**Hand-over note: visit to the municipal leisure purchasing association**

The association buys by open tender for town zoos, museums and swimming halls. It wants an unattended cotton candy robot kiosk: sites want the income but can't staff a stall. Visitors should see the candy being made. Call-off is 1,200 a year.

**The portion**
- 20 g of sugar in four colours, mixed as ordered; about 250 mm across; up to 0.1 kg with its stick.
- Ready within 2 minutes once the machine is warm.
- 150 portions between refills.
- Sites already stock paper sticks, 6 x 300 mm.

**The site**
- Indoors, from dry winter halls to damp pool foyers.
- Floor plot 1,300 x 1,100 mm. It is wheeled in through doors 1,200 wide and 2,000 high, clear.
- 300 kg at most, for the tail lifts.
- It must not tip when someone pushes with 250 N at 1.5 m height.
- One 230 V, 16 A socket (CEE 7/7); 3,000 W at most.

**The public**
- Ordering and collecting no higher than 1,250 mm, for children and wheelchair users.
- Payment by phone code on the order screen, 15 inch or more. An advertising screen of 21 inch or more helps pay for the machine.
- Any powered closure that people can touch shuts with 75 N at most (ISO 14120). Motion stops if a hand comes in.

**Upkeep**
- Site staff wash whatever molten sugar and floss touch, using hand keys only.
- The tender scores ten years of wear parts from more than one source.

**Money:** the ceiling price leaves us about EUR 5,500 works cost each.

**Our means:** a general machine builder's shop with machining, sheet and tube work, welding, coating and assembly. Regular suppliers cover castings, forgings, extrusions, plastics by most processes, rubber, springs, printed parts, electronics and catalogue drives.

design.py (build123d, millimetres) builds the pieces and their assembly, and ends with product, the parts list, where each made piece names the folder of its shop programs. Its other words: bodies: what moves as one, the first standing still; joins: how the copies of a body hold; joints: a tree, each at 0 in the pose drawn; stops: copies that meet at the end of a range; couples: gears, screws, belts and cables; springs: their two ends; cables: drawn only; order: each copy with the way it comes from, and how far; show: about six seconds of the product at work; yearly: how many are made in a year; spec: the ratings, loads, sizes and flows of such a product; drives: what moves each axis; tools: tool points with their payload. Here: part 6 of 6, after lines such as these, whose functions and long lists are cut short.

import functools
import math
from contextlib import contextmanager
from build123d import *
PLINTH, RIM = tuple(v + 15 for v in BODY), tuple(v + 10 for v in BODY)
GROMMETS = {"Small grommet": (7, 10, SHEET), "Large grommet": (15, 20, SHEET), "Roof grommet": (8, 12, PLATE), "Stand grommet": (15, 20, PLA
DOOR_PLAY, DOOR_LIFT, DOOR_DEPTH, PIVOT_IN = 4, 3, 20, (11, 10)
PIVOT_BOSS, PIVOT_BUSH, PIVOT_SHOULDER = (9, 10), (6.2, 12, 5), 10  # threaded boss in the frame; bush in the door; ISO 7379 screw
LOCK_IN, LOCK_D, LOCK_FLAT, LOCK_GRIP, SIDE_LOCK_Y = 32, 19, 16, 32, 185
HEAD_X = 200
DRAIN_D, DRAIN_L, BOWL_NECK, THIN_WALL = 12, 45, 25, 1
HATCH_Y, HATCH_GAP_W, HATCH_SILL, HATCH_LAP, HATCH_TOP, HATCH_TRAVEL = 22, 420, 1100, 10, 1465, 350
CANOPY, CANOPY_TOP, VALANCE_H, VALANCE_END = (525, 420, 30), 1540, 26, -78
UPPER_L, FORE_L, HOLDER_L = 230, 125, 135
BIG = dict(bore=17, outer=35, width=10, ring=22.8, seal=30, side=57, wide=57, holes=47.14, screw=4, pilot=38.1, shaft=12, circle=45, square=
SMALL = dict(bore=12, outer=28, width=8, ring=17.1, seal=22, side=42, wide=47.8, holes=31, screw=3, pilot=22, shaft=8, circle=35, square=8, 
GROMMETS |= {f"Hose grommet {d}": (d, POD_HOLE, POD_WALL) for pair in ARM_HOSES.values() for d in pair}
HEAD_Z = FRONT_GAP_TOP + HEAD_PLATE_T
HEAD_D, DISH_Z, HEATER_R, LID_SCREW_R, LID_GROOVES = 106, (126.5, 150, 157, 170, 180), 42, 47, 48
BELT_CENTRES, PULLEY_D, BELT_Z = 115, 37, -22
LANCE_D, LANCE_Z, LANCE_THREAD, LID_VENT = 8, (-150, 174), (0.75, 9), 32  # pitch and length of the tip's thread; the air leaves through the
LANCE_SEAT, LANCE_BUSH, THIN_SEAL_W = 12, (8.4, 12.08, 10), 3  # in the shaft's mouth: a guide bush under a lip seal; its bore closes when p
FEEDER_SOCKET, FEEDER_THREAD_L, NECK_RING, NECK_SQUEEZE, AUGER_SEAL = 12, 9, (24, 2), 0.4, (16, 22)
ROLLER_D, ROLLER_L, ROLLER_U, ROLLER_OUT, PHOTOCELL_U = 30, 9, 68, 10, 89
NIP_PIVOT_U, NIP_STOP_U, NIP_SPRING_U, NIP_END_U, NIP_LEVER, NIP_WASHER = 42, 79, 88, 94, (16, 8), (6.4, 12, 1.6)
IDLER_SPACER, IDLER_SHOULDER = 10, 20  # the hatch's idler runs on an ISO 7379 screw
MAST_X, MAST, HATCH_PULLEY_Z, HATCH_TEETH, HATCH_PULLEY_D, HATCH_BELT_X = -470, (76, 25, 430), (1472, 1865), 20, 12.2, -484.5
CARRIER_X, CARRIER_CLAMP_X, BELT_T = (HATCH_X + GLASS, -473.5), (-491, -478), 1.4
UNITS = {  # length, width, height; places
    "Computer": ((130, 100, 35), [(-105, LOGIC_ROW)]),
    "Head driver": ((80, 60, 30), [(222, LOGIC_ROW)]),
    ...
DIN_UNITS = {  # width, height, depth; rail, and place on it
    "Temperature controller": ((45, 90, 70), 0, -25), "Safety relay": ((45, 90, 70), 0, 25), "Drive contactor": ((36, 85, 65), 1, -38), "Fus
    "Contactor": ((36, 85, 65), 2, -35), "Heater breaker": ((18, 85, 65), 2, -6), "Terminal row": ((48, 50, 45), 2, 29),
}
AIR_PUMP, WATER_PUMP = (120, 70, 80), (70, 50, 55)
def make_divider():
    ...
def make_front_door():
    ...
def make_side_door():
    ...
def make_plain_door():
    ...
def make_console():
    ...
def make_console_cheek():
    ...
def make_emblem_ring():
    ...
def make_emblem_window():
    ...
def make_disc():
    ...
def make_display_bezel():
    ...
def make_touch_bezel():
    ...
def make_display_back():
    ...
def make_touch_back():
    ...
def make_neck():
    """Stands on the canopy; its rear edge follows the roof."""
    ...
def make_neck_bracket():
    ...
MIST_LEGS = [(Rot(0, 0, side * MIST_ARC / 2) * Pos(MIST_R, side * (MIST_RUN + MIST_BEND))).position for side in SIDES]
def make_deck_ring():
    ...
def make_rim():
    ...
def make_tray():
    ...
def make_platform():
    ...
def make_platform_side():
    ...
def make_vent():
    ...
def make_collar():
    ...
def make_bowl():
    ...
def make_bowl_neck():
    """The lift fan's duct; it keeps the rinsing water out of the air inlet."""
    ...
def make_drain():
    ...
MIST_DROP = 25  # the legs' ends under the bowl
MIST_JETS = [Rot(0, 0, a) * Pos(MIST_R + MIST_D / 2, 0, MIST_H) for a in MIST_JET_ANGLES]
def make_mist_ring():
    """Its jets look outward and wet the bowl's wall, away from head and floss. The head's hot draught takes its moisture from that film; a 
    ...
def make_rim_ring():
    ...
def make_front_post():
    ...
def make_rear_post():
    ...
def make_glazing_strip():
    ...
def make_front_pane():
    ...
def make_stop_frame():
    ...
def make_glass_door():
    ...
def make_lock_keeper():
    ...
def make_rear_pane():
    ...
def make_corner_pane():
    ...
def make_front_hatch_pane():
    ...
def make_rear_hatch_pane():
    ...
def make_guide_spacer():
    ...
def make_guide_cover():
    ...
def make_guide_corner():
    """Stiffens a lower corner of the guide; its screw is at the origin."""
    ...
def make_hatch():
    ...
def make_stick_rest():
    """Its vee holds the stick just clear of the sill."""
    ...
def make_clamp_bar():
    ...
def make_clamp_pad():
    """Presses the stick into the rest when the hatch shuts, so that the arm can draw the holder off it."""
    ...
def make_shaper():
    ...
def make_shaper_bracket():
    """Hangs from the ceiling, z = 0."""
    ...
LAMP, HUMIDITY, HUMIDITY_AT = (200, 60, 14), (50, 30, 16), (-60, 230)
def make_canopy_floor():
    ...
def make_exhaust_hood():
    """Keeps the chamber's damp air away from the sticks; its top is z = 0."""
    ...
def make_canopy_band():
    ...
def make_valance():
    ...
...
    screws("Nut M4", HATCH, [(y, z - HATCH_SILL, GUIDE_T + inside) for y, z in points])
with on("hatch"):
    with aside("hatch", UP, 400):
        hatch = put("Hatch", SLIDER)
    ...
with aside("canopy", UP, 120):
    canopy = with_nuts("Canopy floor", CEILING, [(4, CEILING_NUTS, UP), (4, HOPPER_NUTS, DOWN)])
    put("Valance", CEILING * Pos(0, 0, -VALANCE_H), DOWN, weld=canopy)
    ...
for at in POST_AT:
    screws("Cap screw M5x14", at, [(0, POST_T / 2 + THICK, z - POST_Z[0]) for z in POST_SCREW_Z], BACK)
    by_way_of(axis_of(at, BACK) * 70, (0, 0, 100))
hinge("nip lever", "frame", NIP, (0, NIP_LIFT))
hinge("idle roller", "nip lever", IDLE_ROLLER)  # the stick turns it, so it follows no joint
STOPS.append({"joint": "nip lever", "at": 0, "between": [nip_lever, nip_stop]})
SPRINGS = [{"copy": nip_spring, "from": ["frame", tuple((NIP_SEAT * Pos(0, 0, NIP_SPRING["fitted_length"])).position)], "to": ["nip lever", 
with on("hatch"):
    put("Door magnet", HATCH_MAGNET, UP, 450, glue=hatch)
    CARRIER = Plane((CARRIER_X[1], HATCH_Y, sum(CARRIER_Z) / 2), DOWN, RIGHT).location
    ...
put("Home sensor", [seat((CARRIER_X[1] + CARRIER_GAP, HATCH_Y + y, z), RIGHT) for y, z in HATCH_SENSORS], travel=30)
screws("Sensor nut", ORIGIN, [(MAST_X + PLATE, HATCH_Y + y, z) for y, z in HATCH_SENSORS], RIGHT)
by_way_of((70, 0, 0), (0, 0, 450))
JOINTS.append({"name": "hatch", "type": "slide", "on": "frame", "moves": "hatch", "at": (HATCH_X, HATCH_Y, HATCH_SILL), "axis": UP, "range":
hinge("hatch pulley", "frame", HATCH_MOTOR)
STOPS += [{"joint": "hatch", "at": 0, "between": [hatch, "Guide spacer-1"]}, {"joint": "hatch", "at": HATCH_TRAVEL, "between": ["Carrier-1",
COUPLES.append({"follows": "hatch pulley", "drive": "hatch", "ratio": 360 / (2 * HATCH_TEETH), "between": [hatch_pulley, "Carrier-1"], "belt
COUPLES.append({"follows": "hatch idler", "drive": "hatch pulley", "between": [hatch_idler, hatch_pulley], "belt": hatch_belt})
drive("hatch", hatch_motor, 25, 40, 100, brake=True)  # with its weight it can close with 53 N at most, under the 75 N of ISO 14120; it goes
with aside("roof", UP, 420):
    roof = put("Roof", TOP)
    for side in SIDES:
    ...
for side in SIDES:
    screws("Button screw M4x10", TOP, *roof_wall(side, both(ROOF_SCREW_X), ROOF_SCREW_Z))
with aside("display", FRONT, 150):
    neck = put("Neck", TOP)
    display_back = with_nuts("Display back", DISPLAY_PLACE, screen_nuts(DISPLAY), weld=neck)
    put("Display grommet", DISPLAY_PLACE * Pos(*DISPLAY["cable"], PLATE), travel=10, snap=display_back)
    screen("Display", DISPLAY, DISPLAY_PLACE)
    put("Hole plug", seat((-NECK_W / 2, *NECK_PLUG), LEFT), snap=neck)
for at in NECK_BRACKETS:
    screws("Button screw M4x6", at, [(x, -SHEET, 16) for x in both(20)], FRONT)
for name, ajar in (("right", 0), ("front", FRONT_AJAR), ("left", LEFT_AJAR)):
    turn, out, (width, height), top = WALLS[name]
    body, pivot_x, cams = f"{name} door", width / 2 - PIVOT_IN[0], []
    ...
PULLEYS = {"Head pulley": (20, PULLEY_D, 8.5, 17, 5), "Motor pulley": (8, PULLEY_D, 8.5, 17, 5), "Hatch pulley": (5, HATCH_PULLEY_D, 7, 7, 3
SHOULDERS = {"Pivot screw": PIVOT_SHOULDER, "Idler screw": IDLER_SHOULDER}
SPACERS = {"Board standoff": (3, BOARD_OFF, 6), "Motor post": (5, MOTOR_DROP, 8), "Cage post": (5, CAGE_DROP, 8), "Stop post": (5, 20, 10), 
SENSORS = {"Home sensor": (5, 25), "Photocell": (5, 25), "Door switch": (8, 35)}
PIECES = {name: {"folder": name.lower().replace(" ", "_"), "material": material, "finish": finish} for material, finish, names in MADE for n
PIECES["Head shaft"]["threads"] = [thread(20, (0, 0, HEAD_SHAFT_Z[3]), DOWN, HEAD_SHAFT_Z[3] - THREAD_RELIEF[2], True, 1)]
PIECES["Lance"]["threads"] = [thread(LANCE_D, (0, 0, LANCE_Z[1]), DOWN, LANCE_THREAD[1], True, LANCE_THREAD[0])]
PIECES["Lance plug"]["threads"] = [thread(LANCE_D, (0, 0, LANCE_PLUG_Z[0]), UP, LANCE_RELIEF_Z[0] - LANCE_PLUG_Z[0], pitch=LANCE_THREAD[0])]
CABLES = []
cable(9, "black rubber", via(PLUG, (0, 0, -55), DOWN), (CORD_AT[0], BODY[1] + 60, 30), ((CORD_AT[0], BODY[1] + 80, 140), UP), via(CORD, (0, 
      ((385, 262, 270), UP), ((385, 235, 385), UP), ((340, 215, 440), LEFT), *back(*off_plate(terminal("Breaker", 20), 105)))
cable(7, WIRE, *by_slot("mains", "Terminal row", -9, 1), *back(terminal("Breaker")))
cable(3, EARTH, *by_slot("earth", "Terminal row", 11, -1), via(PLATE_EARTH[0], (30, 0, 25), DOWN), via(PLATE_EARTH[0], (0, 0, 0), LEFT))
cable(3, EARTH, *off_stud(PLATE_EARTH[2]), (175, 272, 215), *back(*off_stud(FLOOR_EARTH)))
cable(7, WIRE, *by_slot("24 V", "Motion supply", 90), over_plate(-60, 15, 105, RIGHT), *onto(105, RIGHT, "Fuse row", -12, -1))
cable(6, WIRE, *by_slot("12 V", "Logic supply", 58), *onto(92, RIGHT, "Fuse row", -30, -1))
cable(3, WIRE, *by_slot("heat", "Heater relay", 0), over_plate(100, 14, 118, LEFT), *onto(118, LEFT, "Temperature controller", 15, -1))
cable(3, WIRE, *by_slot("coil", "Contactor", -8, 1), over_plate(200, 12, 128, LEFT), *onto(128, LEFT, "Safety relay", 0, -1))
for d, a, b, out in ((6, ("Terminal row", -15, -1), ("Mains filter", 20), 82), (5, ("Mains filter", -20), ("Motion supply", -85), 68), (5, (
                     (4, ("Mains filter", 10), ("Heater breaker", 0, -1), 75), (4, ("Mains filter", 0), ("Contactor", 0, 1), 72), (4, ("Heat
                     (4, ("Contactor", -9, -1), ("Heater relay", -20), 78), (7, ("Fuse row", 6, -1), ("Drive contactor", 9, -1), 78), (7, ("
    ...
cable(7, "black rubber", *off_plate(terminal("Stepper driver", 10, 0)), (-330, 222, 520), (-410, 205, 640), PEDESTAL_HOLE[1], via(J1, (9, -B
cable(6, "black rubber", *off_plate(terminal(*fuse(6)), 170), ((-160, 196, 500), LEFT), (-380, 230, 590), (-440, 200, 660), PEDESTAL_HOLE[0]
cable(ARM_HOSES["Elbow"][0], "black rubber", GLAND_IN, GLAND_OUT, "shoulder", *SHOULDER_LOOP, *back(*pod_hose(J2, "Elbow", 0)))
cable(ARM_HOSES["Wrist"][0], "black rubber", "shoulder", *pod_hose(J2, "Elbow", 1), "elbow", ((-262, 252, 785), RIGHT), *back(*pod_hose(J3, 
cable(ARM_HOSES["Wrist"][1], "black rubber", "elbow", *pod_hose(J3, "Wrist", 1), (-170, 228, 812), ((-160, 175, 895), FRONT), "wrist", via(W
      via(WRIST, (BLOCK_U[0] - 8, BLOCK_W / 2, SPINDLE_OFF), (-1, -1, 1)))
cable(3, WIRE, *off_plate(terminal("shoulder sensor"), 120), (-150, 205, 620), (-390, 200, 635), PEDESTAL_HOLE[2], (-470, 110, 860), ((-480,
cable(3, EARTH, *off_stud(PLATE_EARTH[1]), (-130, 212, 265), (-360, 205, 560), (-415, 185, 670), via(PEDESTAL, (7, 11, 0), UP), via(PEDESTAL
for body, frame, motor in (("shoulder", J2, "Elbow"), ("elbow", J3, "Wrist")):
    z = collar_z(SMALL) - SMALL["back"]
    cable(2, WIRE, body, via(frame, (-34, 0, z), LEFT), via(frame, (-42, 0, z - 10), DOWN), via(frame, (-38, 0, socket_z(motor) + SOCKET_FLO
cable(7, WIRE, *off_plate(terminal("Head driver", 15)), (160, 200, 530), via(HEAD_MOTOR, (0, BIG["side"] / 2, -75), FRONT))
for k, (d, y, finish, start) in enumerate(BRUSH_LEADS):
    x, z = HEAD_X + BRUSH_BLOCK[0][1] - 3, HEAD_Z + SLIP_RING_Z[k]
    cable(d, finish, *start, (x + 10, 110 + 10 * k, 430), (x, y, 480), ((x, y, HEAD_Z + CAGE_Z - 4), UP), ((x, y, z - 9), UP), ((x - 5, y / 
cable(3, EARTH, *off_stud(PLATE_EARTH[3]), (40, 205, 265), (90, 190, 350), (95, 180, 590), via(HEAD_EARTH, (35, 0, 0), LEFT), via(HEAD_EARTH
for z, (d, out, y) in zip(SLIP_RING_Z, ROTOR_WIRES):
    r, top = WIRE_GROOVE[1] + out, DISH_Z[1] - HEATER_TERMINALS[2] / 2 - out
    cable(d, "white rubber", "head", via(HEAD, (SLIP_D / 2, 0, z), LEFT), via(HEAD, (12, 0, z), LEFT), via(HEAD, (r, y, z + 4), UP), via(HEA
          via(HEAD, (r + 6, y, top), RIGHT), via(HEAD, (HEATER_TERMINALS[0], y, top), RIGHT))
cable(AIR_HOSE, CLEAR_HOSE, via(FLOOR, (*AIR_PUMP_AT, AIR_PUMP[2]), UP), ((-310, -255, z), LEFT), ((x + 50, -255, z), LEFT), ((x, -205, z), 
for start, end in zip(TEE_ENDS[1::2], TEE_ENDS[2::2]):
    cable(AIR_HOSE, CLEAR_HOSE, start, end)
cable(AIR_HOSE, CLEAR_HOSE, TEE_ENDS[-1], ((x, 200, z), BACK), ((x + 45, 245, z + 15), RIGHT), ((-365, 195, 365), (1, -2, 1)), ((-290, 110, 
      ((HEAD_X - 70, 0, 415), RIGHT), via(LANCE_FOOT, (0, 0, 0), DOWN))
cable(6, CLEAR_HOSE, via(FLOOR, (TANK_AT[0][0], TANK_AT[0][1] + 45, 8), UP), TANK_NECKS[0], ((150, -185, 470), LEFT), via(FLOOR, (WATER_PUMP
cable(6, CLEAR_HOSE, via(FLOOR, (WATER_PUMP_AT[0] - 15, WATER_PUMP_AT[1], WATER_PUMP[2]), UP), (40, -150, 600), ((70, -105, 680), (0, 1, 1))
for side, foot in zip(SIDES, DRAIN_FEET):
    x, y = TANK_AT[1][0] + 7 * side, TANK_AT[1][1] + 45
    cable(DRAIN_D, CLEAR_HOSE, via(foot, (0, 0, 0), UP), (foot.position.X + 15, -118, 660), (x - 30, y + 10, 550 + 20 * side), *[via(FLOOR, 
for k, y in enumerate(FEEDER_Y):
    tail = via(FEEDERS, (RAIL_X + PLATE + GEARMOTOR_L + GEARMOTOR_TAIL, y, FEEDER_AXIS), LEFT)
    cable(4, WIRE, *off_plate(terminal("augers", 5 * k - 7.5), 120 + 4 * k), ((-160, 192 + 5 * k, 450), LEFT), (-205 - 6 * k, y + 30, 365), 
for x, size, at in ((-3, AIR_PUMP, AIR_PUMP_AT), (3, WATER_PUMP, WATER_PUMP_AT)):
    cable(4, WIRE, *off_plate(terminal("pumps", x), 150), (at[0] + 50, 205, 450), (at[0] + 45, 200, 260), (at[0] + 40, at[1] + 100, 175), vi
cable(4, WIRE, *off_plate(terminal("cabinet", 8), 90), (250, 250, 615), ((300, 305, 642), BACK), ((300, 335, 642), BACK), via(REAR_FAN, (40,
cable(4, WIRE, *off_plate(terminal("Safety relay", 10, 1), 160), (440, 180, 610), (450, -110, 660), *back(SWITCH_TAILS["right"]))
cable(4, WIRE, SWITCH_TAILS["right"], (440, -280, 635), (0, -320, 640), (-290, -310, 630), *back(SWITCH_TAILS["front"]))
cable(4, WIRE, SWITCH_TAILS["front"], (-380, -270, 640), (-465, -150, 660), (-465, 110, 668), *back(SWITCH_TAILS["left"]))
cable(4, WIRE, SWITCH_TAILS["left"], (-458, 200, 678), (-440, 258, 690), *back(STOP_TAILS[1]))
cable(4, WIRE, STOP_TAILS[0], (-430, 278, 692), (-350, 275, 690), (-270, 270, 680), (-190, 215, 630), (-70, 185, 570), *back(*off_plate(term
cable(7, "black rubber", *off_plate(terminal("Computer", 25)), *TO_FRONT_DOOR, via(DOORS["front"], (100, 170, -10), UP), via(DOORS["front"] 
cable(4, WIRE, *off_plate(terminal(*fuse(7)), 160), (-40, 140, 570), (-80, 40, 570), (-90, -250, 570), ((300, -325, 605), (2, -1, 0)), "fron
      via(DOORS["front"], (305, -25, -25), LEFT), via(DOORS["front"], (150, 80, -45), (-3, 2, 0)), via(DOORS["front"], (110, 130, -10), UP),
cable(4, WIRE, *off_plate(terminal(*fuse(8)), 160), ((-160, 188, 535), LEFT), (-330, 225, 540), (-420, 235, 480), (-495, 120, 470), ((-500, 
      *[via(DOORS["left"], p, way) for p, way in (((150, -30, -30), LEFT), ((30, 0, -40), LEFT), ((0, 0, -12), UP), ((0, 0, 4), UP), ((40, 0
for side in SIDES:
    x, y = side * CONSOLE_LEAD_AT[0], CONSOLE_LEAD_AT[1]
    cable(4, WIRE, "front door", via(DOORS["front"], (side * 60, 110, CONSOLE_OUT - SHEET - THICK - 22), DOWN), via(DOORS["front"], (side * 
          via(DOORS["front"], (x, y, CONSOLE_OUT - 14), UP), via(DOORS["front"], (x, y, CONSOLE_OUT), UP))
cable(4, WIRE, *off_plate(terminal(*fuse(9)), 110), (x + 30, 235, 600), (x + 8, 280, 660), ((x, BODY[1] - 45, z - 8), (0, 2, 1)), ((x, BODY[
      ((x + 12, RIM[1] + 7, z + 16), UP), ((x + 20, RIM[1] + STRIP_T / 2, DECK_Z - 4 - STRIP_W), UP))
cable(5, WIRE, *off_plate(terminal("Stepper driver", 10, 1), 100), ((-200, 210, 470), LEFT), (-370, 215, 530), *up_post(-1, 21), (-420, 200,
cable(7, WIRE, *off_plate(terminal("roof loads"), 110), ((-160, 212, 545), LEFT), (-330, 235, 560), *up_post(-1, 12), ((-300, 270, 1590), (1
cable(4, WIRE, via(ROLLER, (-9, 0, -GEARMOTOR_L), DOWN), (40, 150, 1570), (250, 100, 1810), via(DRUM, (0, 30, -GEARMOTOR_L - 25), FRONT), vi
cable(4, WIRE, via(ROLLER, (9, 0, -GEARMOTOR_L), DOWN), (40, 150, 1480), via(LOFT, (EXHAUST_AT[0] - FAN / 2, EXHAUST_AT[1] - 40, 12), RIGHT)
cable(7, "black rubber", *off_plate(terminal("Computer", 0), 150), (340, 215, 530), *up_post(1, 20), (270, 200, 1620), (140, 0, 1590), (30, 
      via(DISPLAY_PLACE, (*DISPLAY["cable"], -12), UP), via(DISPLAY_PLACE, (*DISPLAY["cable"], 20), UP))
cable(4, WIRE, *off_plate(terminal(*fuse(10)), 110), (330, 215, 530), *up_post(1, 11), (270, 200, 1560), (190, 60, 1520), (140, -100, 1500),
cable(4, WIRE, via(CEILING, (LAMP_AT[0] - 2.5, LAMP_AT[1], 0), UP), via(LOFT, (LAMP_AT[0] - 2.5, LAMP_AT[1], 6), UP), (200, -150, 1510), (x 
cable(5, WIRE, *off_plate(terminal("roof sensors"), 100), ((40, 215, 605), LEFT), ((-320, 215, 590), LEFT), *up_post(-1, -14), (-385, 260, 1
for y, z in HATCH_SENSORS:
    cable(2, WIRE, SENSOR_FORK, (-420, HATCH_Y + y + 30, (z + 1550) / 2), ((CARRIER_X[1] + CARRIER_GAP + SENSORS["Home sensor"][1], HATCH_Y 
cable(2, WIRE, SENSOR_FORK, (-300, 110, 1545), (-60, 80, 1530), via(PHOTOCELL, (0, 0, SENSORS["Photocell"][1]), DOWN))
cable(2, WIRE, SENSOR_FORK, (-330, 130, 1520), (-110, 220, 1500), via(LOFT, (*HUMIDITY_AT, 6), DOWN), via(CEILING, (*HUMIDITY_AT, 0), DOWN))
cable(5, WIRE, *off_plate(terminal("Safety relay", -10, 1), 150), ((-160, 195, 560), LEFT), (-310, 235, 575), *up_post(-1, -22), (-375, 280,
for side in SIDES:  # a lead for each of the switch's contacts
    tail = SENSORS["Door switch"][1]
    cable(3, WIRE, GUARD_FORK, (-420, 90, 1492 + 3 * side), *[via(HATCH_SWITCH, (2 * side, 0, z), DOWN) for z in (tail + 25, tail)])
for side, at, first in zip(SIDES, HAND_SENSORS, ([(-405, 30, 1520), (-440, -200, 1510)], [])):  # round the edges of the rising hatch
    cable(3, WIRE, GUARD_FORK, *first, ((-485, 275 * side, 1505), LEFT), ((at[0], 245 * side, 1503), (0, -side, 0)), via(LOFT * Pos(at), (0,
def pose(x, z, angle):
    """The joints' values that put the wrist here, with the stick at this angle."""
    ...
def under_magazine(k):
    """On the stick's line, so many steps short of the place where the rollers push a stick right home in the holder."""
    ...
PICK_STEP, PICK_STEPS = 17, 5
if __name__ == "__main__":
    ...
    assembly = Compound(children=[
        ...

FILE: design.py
        *[at * make_fan() for at in AT["Fan"]],  # Fan
        *[at * make_grommet(*GROMMETS["Small grommet"]) for at in AT["Small grommet"]],  # Small grommet
        *[at * make_gland() for at in AT["Gland"]],  # Gland
        *[at * make_nut(20, 26, 5) for at in AT["Gland nut"]],  # Gland nut
        AT["Stop button head"][0] * make_stop_button_head(),  # Stop button head-1
        AT["Stop button"][0] * make_stop_button(),  # Stop button-1
        AT["Mains plug"][0] * make_mains_plug(),  # Mains plug-1
        AT["Electric plate"][0] * make_electric_plate(),  # Electric plate-1
        AT["Logic supply"][0] * make_unit(UNITS["Logic supply"][0]),  # Logic supply-1
        AT["Computer"][0] * make_unit(UNITS["Computer"][0]),  # Computer-1
        AT["Head driver"][0] * make_unit(UNITS["Head driver"][0]),  # Head driver-1
        *[at * make_unit(UNITS["Stepper driver"][0]) for at in AT["Stepper driver"]],  # Stepper driver
        AT["Motion supply"][0] * make_unit(UNITS["Motion supply"][0]),  # Motion supply-1
        AT["Mains filter"][0] * make_unit(UNITS["Mains filter"][0]),  # Mains filter-1
        AT["Heater relay"][0] * make_unit(UNITS["Heater relay"][0]),  # Heater relay-1
        AT["Breaker"][0] * make_unit(UNITS["Breaker"][0]),  # Breaker-1
        *[at * make_din_rail() for at in AT["DIN rail"]],  # DIN rail
        AT["Temperature controller"][0] * make_din_unit(DIN_UNITS["Temperature controller"][0]),  # Temperature controller-1
        AT["Contactor"][0] * make_din_unit(DIN_UNITS["Contactor"][0]),  # Contactor-1
        AT["Terminal row"][0] * make_din_unit(DIN_UNITS["Terminal row"][0]),  # Terminal row-1
        AT["Safety relay"][0] * make_din_unit(DIN_UNITS["Safety relay"][0]),  # Safety relay-1
        AT["Drive contactor"][0] * make_din_unit(DIN_UNITS["Drive contactor"][0]),  # Drive contactor-1
        AT["Fuse row"][0] * make_din_unit(DIN_UNITS["Fuse row"][0]),  # Fuse row-1
        AT["Heater breaker"][0] * make_din_unit(DIN_UNITS["Heater breaker"][0]),  # Heater breaker-1
        *[at * make_standoff(*SPACERS["Board standoff"]) for at in AT["Board standoff"]],  # Board standoff
        AT["IO board"][0] * make_io_board(),  # IO board-1
        *[at * make_standoff(*SPACERS["Cover post"]) for at in AT["Cover post"]],  # Cover post
        AT["Mains cover"][0] * make_mains_cover(),  # Mains cover-1
        AT["Divider"][0] * make_divider(),  # Divider-1
        *[at * make_grommet(*GROMMETS["Large grommet"]) for at in AT["Large grommet"]],  # Large grommet
        *[at * make_grommet(*GROMMETS["Stand grommet"]) for at in AT["Stand grommet"]],  # Stand grommet
        *[at * make_head_rail() for at in AT["Head rail"]],  # Head rail
        AT["Head housing"][0] * make_head_housing(),  # Head housing-1
        *[at * make_ring(HEAD_BEARING[3] + 0.5, HEAD_BEARING[1], HEAD_BEARING[2]) for at in AT["Head bearing outer ring"]],  # Head bearing outer ring
        *[at * make_ring(HEAD_BEARING[0], HEAD_BEARING[3], HEAD_BEARING[2]) for at in AT["Head bearing inner ring"]],  # Head bearing inner ring
        AT["Head shaft"][0] * make_head_shaft(),  # Head shaft-1
        AT["Slinger"][0] * make_slinger(),  # Slinger-1
        AT["Lance bush"][0] * make_lance_bush(),  # Lance bush-1
        AT["Lance seal"][0] * make_thin_seal(LANCE_D, LANCE_SEAT),  # Lance seal-1
        AT["Head plate"][0] * make_head_plate(),  # Head plate-1
        AT["Head spacer"][0] * make_head_spacer(),  # Head spacer-1
        AT["Head pulley"][0] * make_pulley(*PULLEYS["Head pulley"]),  # Head pulley-1
        AT["Slip sleeve"][0] * make_slip_sleeve(),  # Slip sleeve-1
        *[at * make_slip_ring() for at in AT["Slip ring"]],  # Slip ring
        *[at * make_standoff(*SPACERS["Motor post"]) for at in AT["Motor post"]],  # Motor post
        AT["Motor plate"][0] * make_motor_plate(),  # Motor plate-1
        AT["Head motor"][0] * make_motor("Head"),  # Head motor-1
        AT["Head rotor"][0] * make_rotor("Head"),  # Head rotor-1
        AT["Motor pulley"][0] * make_pulley(*PULLEYS["Motor pulley"]),  # Motor pulley-1
        AT["Head belt"][0] * make_belt(BELT_CENTRES, PULLEY_D, 2.2, 15),  # Head belt-1
        *[at * make_standoff(*SPACERS["Cage post"]) for at in AT["Cage post"]],  # Cage post
        AT["Cage plate"][0] * make_cage_plate(),  # Cage plate-1
        AT["Lance"][0] * make_lance(),  # Lance-1
        AT["Lance plug"][0] * make_lance_plug(),  # Lance plug-1
        AT["Lance coupler"][0] * make_coupler(*FITTINGS["Lance coupler"]),  # Lance coupler-1
        AT["Brush block"][0] * make_brush_block(),  # Brush block-1
        *[at * make_brush() for at in AT["Brush"]],  # Brush
        AT["Brush cover"][0] * make_brush_cover(),  # Brush cover-1
        AT["Stand"][0] * make_stand(),  # Stand-1
        AT["Motor rail"][0] * make_motor_rail(),  # Motor rail-1
        *[at * make_gearmotor_gearbox() for at in AT["Gear motor gearbox"]],  # Gear motor gearbox
        *[at * make_gearmotor_shaft() for at in AT["Gear motor shaft"]],  # Gear motor shaft
        *[at * make_gearmotor() for at in AT["Gear motor"]],  # Gear motor
        *[at * make_coupling() for at in AT["Coupling"]],  # Coupling
        *[at * make_auger() for at in AT["Auger"]],  # Auger
        *[at * make_feeder_block() for at in AT["Feeder block"]],  # Feeder block
        *[at * make_thin_seal(*AUGER_SEAL) for at in AT["Auger seal"]],  # Auger seal
        *[at * make_tee() for at in AT["Tee"]],  # Tee
        *[at * make_o_ring(*NECK_RING) for at in AT["Neck ring"]],  # Neck ring
        *[at * make_coupler(*FITTINGS["Hose coupler"]) for at in AT["Hose coupler"]],  # Hose coupler
        *[at * make_canister() for at in AT["Canister"]],  # Canister
        AT["Air pump"][0] * make_unit(AIR_PUMP),  # Air pump-1
        AT["Water pump"][0] * make_unit(WATER_PUMP),  # Water pump-1
        *[at * make_tank() for at in AT["Tank"]],  # Tank
        AT["Tray"][0] * make_tray(),  # Tray-1
        AT["Platform"][0] * make_platform(),  # Platform-1
        *[at * make_clinch_nut(3) for at in AT["Clinch nut M3"]],  # Clinch nut M3
        *[at * make_platform_side() for at in AT["Platform side"]],  # Platform side
        AT["Collar"][0] * make_collar(),  # Collar-1
        *[at * make_clinch_nut(4) for at in AT["Clinch nut M4"]],  # Clinch nut M4
        AT["Deck ring"][0] * make_deck_ring(),  # Deck ring-1
        *[at * make_rim() for at in AT["Rim"]],  # Rim
        AT["Deck light"][0] * make_light_loop(RIM),  # Deck light-1
        AT["Vent"][0] * make_vent(),  # Vent-1
        AT["Pedestal"][0] * make_pedestal(),  # Pedestal-1
        *[at * make_clinch_nut(5) for at in AT["Clinch nut M5"]],  # Clinch nut M5
        AT["Pedestal foot"][0] * make_pedestal_foot(),  # Pedestal foot-1
        AT["Pedestal top"][0] * make_pedestal_top(),  # Pedestal top-1
        AT["Bowl"][0] * make_bowl(),  # Bowl-1
        AT["Bowl neck"][0] * make_bowl_neck(),  # Bowl neck-1
        *[at * make_drain() for at in AT["Drain"]],  # Drain
        AT["Mist ring"][0] * make_mist_ring(),  # Mist ring-1
        AT["Mist coupler"][0] * make_coupler(*FITTINGS["Mist coupler"]),  # Mist coupler-1
        AT["Mist cap"][0] * make_coupler(*FITTINGS["Mist cap"]),  # Mist cap-1
        AT["Rim ring"][0] * make_rim_ring(),  # Rim ring-1
        AT["Lift fan"][0] * make_lift_fan(),  # Lift fan-1
        AT["Key"][0] * make_key(),  # Key-1
        AT["Dish"][0] * make_dish(),  # Dish-1
        AT["Heater"][0] * make_heater(),  # Heater-1
        AT["Head nut"][0] * make_ring(20, 32, 6),  # Head nut-1
        AT["Lid"][0] * make_lid(),  # Lid-1
        AT["Shoulder housing"][0] * make_shoulder_housing(),  # Shoulder housing-1
        AT["Shoulder motor"][0] * make_motor("Shoulder"),  # Shoulder motor-1
        AT["Shoulder rotor"][0] * make_rotor("Shoulder"),  # Shoulder rotor-1
        AT["Shoulder brake"][0] * make_brake("Shoulder"),  # Shoulder brake-1
        AT["Shoulder gear output"][0] * make_gear_output("Shoulder"),  # Shoulder gear output-1
        AT["Shoulder encoder"][0] * make_encoder("Shoulder"),  # Shoulder encoder-1
        AT["Shoulder shaft"][0] * make_shoulder_shaft(),  # Shoulder shaft-1
        *[at * make_ring(BIG["bore"], BIG["ring"], BIG["width"]) for at in AT["Shoulder bearing inner ring"]],  # Shoulder bearing inner ring
        *[at * make_ring(BIG["ring"] + 0.5, BIG["outer"], BIG["width"]) for at in AT["Shoulder bearing outer ring"]],  # Shoulder bearing outer ring
        AT["Shoulder plate"][0] * make_shoulder_plate(),  # Shoulder plate-1
        AT["Shoulder seal"][0] * make_seal(BIG["bore"], BIG["seal"]),  # Shoulder seal-1
        *[at * make_sensor(*SENSORS["Home sensor"]) for at in AT["Home sensor"]],  # Home sensor
        *[at * make_nut(5, 8, 2.5) for at in AT["Sensor nut"]],  # Sensor nut
        AT["Pedestal cover"][0] * make_pedestal_cover(),  # Pedestal cover-1
        *[at * make_joint_housing() for at in AT["Joint housing"]],  # Joint housing
        AT["Elbow motor"][0] * make_motor("Elbow"),  # Elbow motor-1
        AT["Elbow rotor"][0] * make_rotor("Elbow"),  # Elbow rotor-1
        AT["Elbow brake"][0] * make_brake("Elbow"),  # Elbow brake-1
        AT["Elbow gear output"][0] * make_gear_output("Elbow"),  # Elbow gear output-1
        AT["Elbow encoder"][0] * make_encoder("Elbow"),  # Elbow encoder-1
        *[at * make_joint_shaft() for at in AT["Joint shaft"]],  # Joint shaft
        *[at * make_ring(SMALL["bore"], SMALL["ring"], SMALL["width"]) for at in AT["Joint bearing inner ring"]],  # Joint bearing inner ring
        *[at * make_ring(SMALL["ring"] + 0.5, SMALL["outer"], SMALL["width"]) for at in AT["Joint bearing outer ring"]],  # Joint bearing outer ring
        *[at * make_motor_plug() for at in AT["Motor plug"]],  # Motor plug
        *[at * make_pod_plate() for at in AT["Pod plate"]],  # Pod plate
        AT["Upper link"][0] * make_upper_link(),  # Upper link-1
        *[at * make_seal(SMALL["bore"], SMALL["seal"]) for at in AT["Joint seal"]],  # Joint seal
        *[at * make_pod_cover() for at in AT["Pod cover"]],  # Pod cover
        AT["Hose grommet 12"][0] * make_grommet(*GROMMETS["Hose grommet 12"]),  # Hose grommet 12-1
        *[at * make_grommet(*GROMMETS["Hose grommet 9"]) for at in AT["Hose grommet 9"]],  # Hose grommet 9
        AT["Hose grommet 6"][0] * make_grommet(*GROMMETS["Hose grommet 6"]),  # Hose grommet 6-1
        *[at * make_cap() for at in AT["Cap"]],  # Cap
        AT["Wrist motor"][0] * make_motor("Wrist"),  # Wrist motor-1
        AT["Wrist rotor"][0] * make_rotor("Wrist"),  # Wrist rotor-1
        AT["Wrist brake"][0] * make_brake("Wrist"),  # Wrist brake-1
        AT["Wrist gear output"][0] * make_gear_output("Wrist"),  # Wrist gear output-1
        AT["Wrist encoder"][0] * make_encoder("Wrist"),  # Wrist encoder-1
        AT["Forearm"][0] * make_forearm(),  # Forearm-1
        AT["Wrist plate"][0] * make_wrist_plate(),  # Wrist plate-1
        AT["Wrist washer"][0] * make_ring(4.3, 12, 1),  # Wrist washer-1
        AT["Spindle block"][0] * make_spindle_block(),  # Spindle block-1
        *[at * make_ring(SPINDLE_BEARING[3] + 0.5, SPINDLE_BEARING[1], SPINDLE_BEARING[2]) for at in AT["Spindle bearing outer ring"]],  # Spindle bearing outer ring
        *[at * make_ring(SPINDLE_BEARING[0], SPINDLE_BEARING[3], SPINDLE_BEARING[2]) for at in AT["Spindle bearing inner ring"]],  # Spindle bearing inner ring
        AT["Spindle"][0] * make_spindle(),  # Spindle-1
        AT["Spindle motor"][0] * make_motor("Spindle"),  # Spindle motor-1
        AT["Spindle rotor"][0] * make_rotor("Spindle"),  # Spindle rotor-1
        AT["Spindle encoder"][0] * make_encoder("Spindle"),  # Spindle encoder-1
        AT["Holder"][0] * make_holder(),  # Holder-1
        *[at * make_o_ring(*GRIP_RING) for at in AT["Grip ring"]],  # Grip ring
        AT["Mouth"][0] * make_mouth(),  # Mouth-1
        AT["Spindle cover"][0] * make_spindle_cover(),  # Spindle cover-1
        AT["Stick"][0] * make_stick(),  # Stick-1
        *[at * make_front_post() for at in AT["Front post"]],  # Front post
        *[at * make_rear_post() for at in AT["Rear post"]],  # Rear post
        *[at * make_rivet_nut(4) for at in AT["Rivet nut M4"]],  # Rivet nut M4
        AT["Front pane"][0] * make_front_pane(),  # Front pane-1
        AT["Stop frame"][0] * make_stop_frame(),  # Stop frame-1
        AT["Lock keeper"][0] * make_lock_keeper(),  # Lock keeper-1
        AT["Glass door"][0] * make_glass_door(),  # Glass door-1
        *[at * make_hinge_leaf(1) for at in AT["Hinge fixed leaf"]],  # Hinge fixed leaf
        *[at * make_hinge_leaf(-1) for at in AT["Hinge door leaf"]],  # Hinge door leaf
        AT["Glass lock barrel"][0] * make_lock_barrel(GLASS_LOCK_GRIP, GLASS_LOCK_HEAD),  # Glass lock barrel-1
        AT["Glass lock plug"][0] * make_lock_plug(GLASS_LOCK_GRIP, GLASS_LOCK_HEAD),  # Glass lock plug-1
        *[at * make_nut(LOCK_D, 22, 3) for at in AT["Lock nut"]],  # Lock nut
        *[at * make_lock_cam() for at in AT["Lock cam"]],  # Lock cam
        AT["Rear pane"][0] * make_rear_pane(),  # Rear pane-1
        *[at * make_corner_pane() for at in AT["Corner pane"]],  # Corner pane
        AT["Front hatch pane"][0] * make_front_hatch_pane(),  # Front hatch pane-1
        AT["Rear hatch pane"][0] * make_rear_hatch_pane(),  # Rear hatch pane-1
        *[at * make_glazing_strip() for at in AT["Glazing strip"]],  # Glazing strip
        AT["Guide spacer"][0] * make_guide_spacer(),  # Guide spacer-1
        AT["Guide cover"][0] * make_guide_cover(),  # Guide cover-1
        *[at * make_guide_corner() for at in AT["Guide corner"]],  # Guide corner
        AT["Stick rest"][0] * make_stick_rest(),  # Stick rest-1
        AT["Hatch"][0] * make_hatch(),  # Hatch-1
        *[at * make_insert(3, 4) for at in AT["Insert M3x4"]],  # Insert M3x4
        AT["Clamp bar"][0] * make_clamp_bar(),  # Clamp bar-1
        AT["Clamp pad"][0] * make_clamp_pad(),  # Clamp pad-1
        AT["Canopy floor"][0] * make_canopy_floor(),  # Canopy floor-1
        AT["Valance"][0] * make_valance(),  # Valance-1
        *[at * make_post_bracket() for at in AT["Post bracket"]],  # Post bracket
        AT["Mast"][0] * make_mast(),  # Mast-1
        *[at * make_canopy_band() for at in AT["Canopy band"]],  # Canopy band
        AT["Canopy top"][0] * make_canopy_top(),  # Canopy top-1
        *[at * make_roof_bracket() for at in AT["Roof bracket"]],  # Roof bracket
        *[at * make_neck_bracket() for at in AT["Neck bracket"]],  # Neck bracket
        AT["Roof grommet"][0] * make_grommet(*GROMMETS["Roof grommet"]),  # Roof grommet-1
        AT["Canopy light"][0] * make_light_loop(CANOPY),  # Canopy light-1
        AT["Shaper bracket"][0] * make_shaper_bracket(),  # Shaper bracket-1
        AT["Shaper"][0] * make_shaper(),  # Shaper-1

        AT["Lamp"][0] * make_unit(LAMP),  # Lamp-1
        AT["Humidity sensor"][0] * make_unit(HUMIDITY),  # Humidity sensor-1
        AT["Filter"][0] * make_filter(),  # Filter-1
        *[at * make_standoff(*SPACERS["Hood post"]) for at in AT["Hood post"]],  # Hood post
        AT["Exhaust hood"][0] * make_exhaust_hood(),  # Exhaust hood-1
        *[at * make_hand_sensor() for at in AT["Hand sensor"]],  # Hand sensor
        AT["Idler screw"][0] * make_shoulder_screw(SHOULDERS["Idler screw"]),  # Idler screw-1
        AT["Hatch idler"][0] * make_pulley(*PULLEYS["Hatch idler"]),  # Hatch idler-1
        AT["Idler spacer"][0] * make_ring(6.1, 9, IDLER_SPACER),  # Idler spacer-1
        AT["Nylon nut M5"][0] * make_nylon_nut(),  # Nylon nut M5-1
        AT["Stop post"][0] * make_standoff(*SPACERS["Stop post"]),  # Stop post-1
        AT["Hatch motor"][0] * make_motor("Hatch"),  # Hatch motor-1
        AT["Hatch rotor"][0] * make_rotor("Hatch"),  # Hatch rotor-1
        AT["Hatch brake"][0] * make_brake("Hatch"),  # Hatch brake-1
        AT["Hatch encoder"][0] * make_encoder("Hatch"),  # Hatch encoder-1
        AT["Hatch pulley"][0] * make_pulley(*PULLEYS["Hatch pulley"]),  # Hatch pulley-1
        AT["Hatch belt"][0] * make_belt(HATCH_PULLEY_Z[1] - HATCH_PULLEY_Z[0], HATCH_PULLEY_D, BELT_T, 6),  # Hatch belt-1
        AT["Trough"][0] * make_trough(),  # Trough-1
        *[at * make_hopper_side() for at in AT["Hopper side"]],  # Hopper side
        AT["Hopper bearing end"][0] * make_hopper_bearing_end(),  # Hopper bearing end-1
        AT["Hopper motor end"][0] * make_hopper_motor_end(),  # Hopper motor end-1
        AT["Stick stop"][0] * make_stick_stop(),  # Stick stop-1
        AT["Roller bracket"][0] * make_roller_bracket(),  # Roller bracket-1
        AT["Lever boss"][0] * make_ring(5, *PIVOT_BOSS),  # Lever boss-1
        AT["Washer M6"][0] * make_ring(*NIP_WASHER),  # Washer M6-1
        AT["Nip lever"][0] * make_nip_lever(),  # Nip lever-1
        AT["Nip spring"][0] * make_nip_spring(),  # Nip spring-1
        AT["Feed roller"][0] * make_feed_roller(),  # Feed roller-1
        AT["Idle roller"][0] * make_ring(6.1, ROLLER_D, ROLLER_L),  # Idle roller-1
        AT["Photocell"][0] * make_sensor(*SENSORS["Photocell"]),  # Photocell-1
        AT["Drum"][0] * make_drum(),  # Drum-1
        AT["Carrier"][0] * make_carrier(),  # Carrier-1
        AT["Belt clamp"][0] * make_belt_clamp(),  # Belt clamp-1
        AT["Roof"][0] * make_roof(),  # Roof-1
        *[at * make_roof_panel() for at in AT["Roof panel"]],  # Roof panel
        *[at * make_roof_boss() for at in AT["Roof boss"]],  # Roof boss
        *[at * make_insert(4, 4) for at in AT["Insert M4x4"]],  # Insert M4x4
        AT["Service cover"][0] * make_service_cover(),  # Service cover-1
        AT["Neck"][0] * make_neck(),  # Neck-1
        AT["Display back"][0] * make_display_back(),  # Display back-1
        AT["Display grommet"][0] * make_grommet(*GROMMETS["Display grommet"]),  # Display grommet-1
        AT["Display"][0] * make_monitor("display"),  # Display-1
        AT["Display LCD"][0] * make_lcd("display"),  # Display LCD-1
        AT["Display bezel"][0] * make_display_bezel(),  # Display bezel-1
        *[at * make_hole_plug() for at in AT["Hole plug"]],  # Hole plug
        *[at * make_ring(6.2, 12, DOOR_LIFT) for at in AT["Pivot washer"]],  # Pivot washer
        AT["Plain door"][0] * make_plain_door(),  # Plain door-1
        *[at * make_ring(*PIVOT_BUSH) for at in AT["Pivot bush"]],  # Pivot bush
        *[at * make_magnet() for at in AT["Door magnet"]],  # Door magnet
        *[at * make_lock_barrel(LOCK_GRIP, LOCK_HEAD) for at in AT["Lock barrel"]],  # Lock barrel
        *[at * make_lock_plug(LOCK_GRIP, LOCK_HEAD) for at in AT["Lock plug"]],  # Lock plug
        *[at * make_shoulder_screw(SHOULDERS["Pivot screw"]) for at in AT["Pivot screw"]],  # Pivot screw
        AT["Front door"][0] * make_front_door(),  # Front door-1
        *[at * make_console_cheek() for at in AT["Console cheek"]],  # Console cheek
        AT["Console"][0] * make_console(),  # Console-1
        AT["Touch back"][0] * make_touch_back(),  # Touch back-1
        AT["Touch"][0] * make_monitor("touch"),  # Touch-1
        AT["Touch LCD"][0] * make_lcd("touch"),  # Touch LCD-1
        AT["Touch bezel"][0] * make_touch_bezel(),  # Touch bezel-1
        AT["Emblem ring"][0] * make_emblem_ring(),  # Emblem ring-1
        *[at * make_insert(4, 6) for at in AT["Insert M4x6"]],  # Insert M4x6
        AT["Emblem window"][0] * make_emblem_window(),  # Emblem window-1
        AT["Emblem light"][0] * make_emblem_light(),  # Emblem light-1
        *[at * make_console_light() for at in AT["Console light"]],  # Console light
        AT["Side door"][0] * make_side_door(),  # Side door-1
        AT["Disc light"][0] * make_ring(170, 220, 3),  # Disc light-1
        AT["Disc"][0] * make_disc(),  # Disc-1
        *[at * make_button_screw(4, 16) for at in AT["Black screw M4x16"]],  # Black screw M4x16
        *[at * make_button_screw(3, 6) for at in AT["Button screw M3x6"]],  # Button screw M3x6
        *[at * make_button_screw(3, 8) for at in AT["Button screw M3x8"]],  # Button screw M3x8
        *[at * make_button_screw(3, 12) for at in AT["Button screw M3x12"]],  # Button screw M3x12
        *[at * make_button_screw(3, 16) for at in AT["Button screw M3x16"]],  # Button screw M3x16
        *[at * make_button_screw(4, 6) for at in AT["Button screw M4x6"]],  # Button screw M4x6
        *[at * make_button_screw(4, 8) for at in AT["Button screw M4x8"]],  # Button screw M4x8
        *[at * make_button_screw(4, 10) for at in AT["Button screw M4x10"]],  # Button screw M4x10
        *[at * make_button_screw(4, 12) for at in AT["Button screw M4x12"]],  # Button screw M4x12
        *[at * make_button_screw(4, 16) for at in AT["Button screw M4x16"]],  # Button screw M4x16
        *[at * make_button_screw(4, 20) for at in AT["Button screw M4x20"]],  # Button screw M4x20
        *[at * make_button_screw(4, 25) for at in AT["Button screw M4x25"]],  # Button screw M4x25
        *[at * make_button_screw(4, 30) for at in AT["Button screw M4x30"]],  # Button screw M4x30
        *[at * make_button_screw(5, 8) for at in AT["Button screw M5x8"]],  # Button screw M5x8
        *[at * make_button_screw(5, 12) for at in AT["Button screw M5x12"]],  # Button screw M5x12
        *[at * make_button_screw(6, 10) for at in AT["Button screw M6x10"]],  # Button screw M6x10
        *[at * make_cap_screw(3, 10) for at in AT["Cap screw M3x10"]],  # Cap screw M3x10
        *[at * make_cap_screw(3, 16) for at in AT["Cap screw M3x16"]],  # Cap screw M3x16
        *[at * make_cap_screw(3, 25) for at in AT["Cap screw M3x25"]],  # Cap screw M3x25
        *[at * make_cap_screw(3, 30) for at in AT["Cap screw M3x30"]],  # Cap screw M3x30
        AT["Cap screw M4x6"][0] * make_cap_screw(4, 6),  # Cap screw M4x6-1
        *[at * make_cap_screw(4, 16) for at in AT["Cap screw M4x16"]],  # Cap screw M4x16
        *[at * make_cap_screw(4, 35) for at in AT["Cap screw M4x35"]],  # Cap screw M4x35
        *[at * make_cap_screw(4, 50) for at in AT["Cap screw M4x50"]],  # Cap screw M4x50
        *[at * make_cap_screw(5, 10) for at in AT["Cap screw M5x10"]],  # Cap screw M5x10
        *[at * make_cap_screw(5, 14) for at in AT["Cap screw M5x14"]],  # Cap screw M5x14
        *[at * make_hex_bolt(8, 16) for at in AT["Hex bolt M8x16"]],  # Hex bolt M8x16
        *[at * make_nut(3) for at in AT["Nut M3"]],  # Nut M3
        *[at * make_nut(4) for at in AT["Nut M4"]],  # Nut M4
        *[at * make_pan_screw(3, 8) for at in AT["Pan screw M3x8"]],  # Pan screw M3x8
        AT["Set screw M3x4"][0] * make_set_screw(3, 4),  # Set screw M3x4-1
        *[at * make_set_screw(3, 5) for at in AT["Set screw M3x5"]],  # Set screw M3x5
        AT["Set screw M3x6"][0] * make_set_screw(3, 6),  # Set screw M3x6-1
        *[at * make_set_screw(4, 4) for at in AT["Set screw M4x4"]],  # Set screw M4x4
        AT["Set screw M4x5"][0] * make_set_screw(4, 5),  # Set screw M4x5-1
        AT["Set screw M4x6"][0] * make_set_screw(4, 6),  # Set screw M4x6-1
        *[at * make_set_screw(4, 8) for at in AT["Set screw M4x8"]],  # Set screw M4x8
        AT["Set screw M4x12"][0] * make_set_screw(4, 12),  # Set screw M4x12-1
        *[at * make_set_screw(5, 10) for at in AT["Set screw M5x10"]],  # Set screw M5x10
    ])

product = {
    "name": "Cotton candy vending kiosk",
    "yearly": 1200,
    "pieces": PIECES,
    "bodies": BODIES,
    "joins": JOINS,
    "joints": JOINTS,
    "stops": STOPS,
    "couples": COUPLES,
    "springs": SPRINGS,
    "drives": DRIVES,
    "tools": [{"on": "Holder-1", "at": tuple((SPINDLE * Pos(0, 0, HOLDER_L)).position), "payload_kg": 0.1}],
    "cables": CABLES,
    "order": STEPS[0],
    "show": [
        {"move": {**pose(-260, 950, 90), "stick drum": 360}, "seconds": 0.4},
        {"move": under_magazine(PICK_STEPS), "seconds": 0.5},
        *[{"move": under_magazine(k), "seconds": 0.06, "steady": True} for k in range(PICK_STEPS - 1, 0, -1)],
        {"move": {**under_magazine(0), "feed roller": 360, "nip lever": 0.2}, "seconds": 0.3},  # takes a stick
        *[{"move": {**under_magazine(k), "nip lever": 0}, "seconds": 0.06, "steady": True} for k in range(1, PICK_STEPS + 1)],
        {"move": pose(-260, 950, 90), "seconds": 0.5},
        {"move": {**pose(-110, 960, 0), "head": 720, "auger 1": 180}, "seconds": 0.6},
        {"move": {**pose(-110, 1040, 0), "head": 3600, "spindle": 1080, "auger 2": 360, "auger 3": 360, "auger 4": 360}, "seconds": 1.4, "steady": True},  # winds the floss on
        {"move": {**pose(-280, 1070, 38), "head": 4320, "spindle": 1440}, "seconds": 0.8},  # presses it on the shaper
        {"move": {**pose(-265, 950, 70), "hatch": HATCH_TRAVEL / 2}, "seconds": 0.5},
        {"move": {**pose(-230, 1010, 115), "hatch": HATCH_TRAVEL}, "seconds": 0.6},
        {"move": pose(-330, 1125, 176), "seconds": 0.8},  # hands it out
    ],
    "spec": {"grams": 240000, "volts": 230, "watts": 3000, "size": [None, None, 1950], "hot": {"Heater-1": 200}, "flows": [
        {"of": "water", "bar": 0.5, "in": tuple((BOWL * Pos(MIST_LEGS[0].X, MIST_LEGS[0].Y, 2 - MIST_DROP)).position), "out": tuple((BOWL * MIST_JETS[0] * Pos(-THIN_WALL / 2, 0)).position), "bore": 0.8},
        {"of": "air", "bar": 0.1, "in": (HEAD_X, 0, HEAD_Z + LANCE_Z[0] + 2), "out": (HEAD_X + LID_VENT / 2 - 1, 0, HEAD_Z + DISH_Z[4] - 1), "bore": 2},
    ]},
}
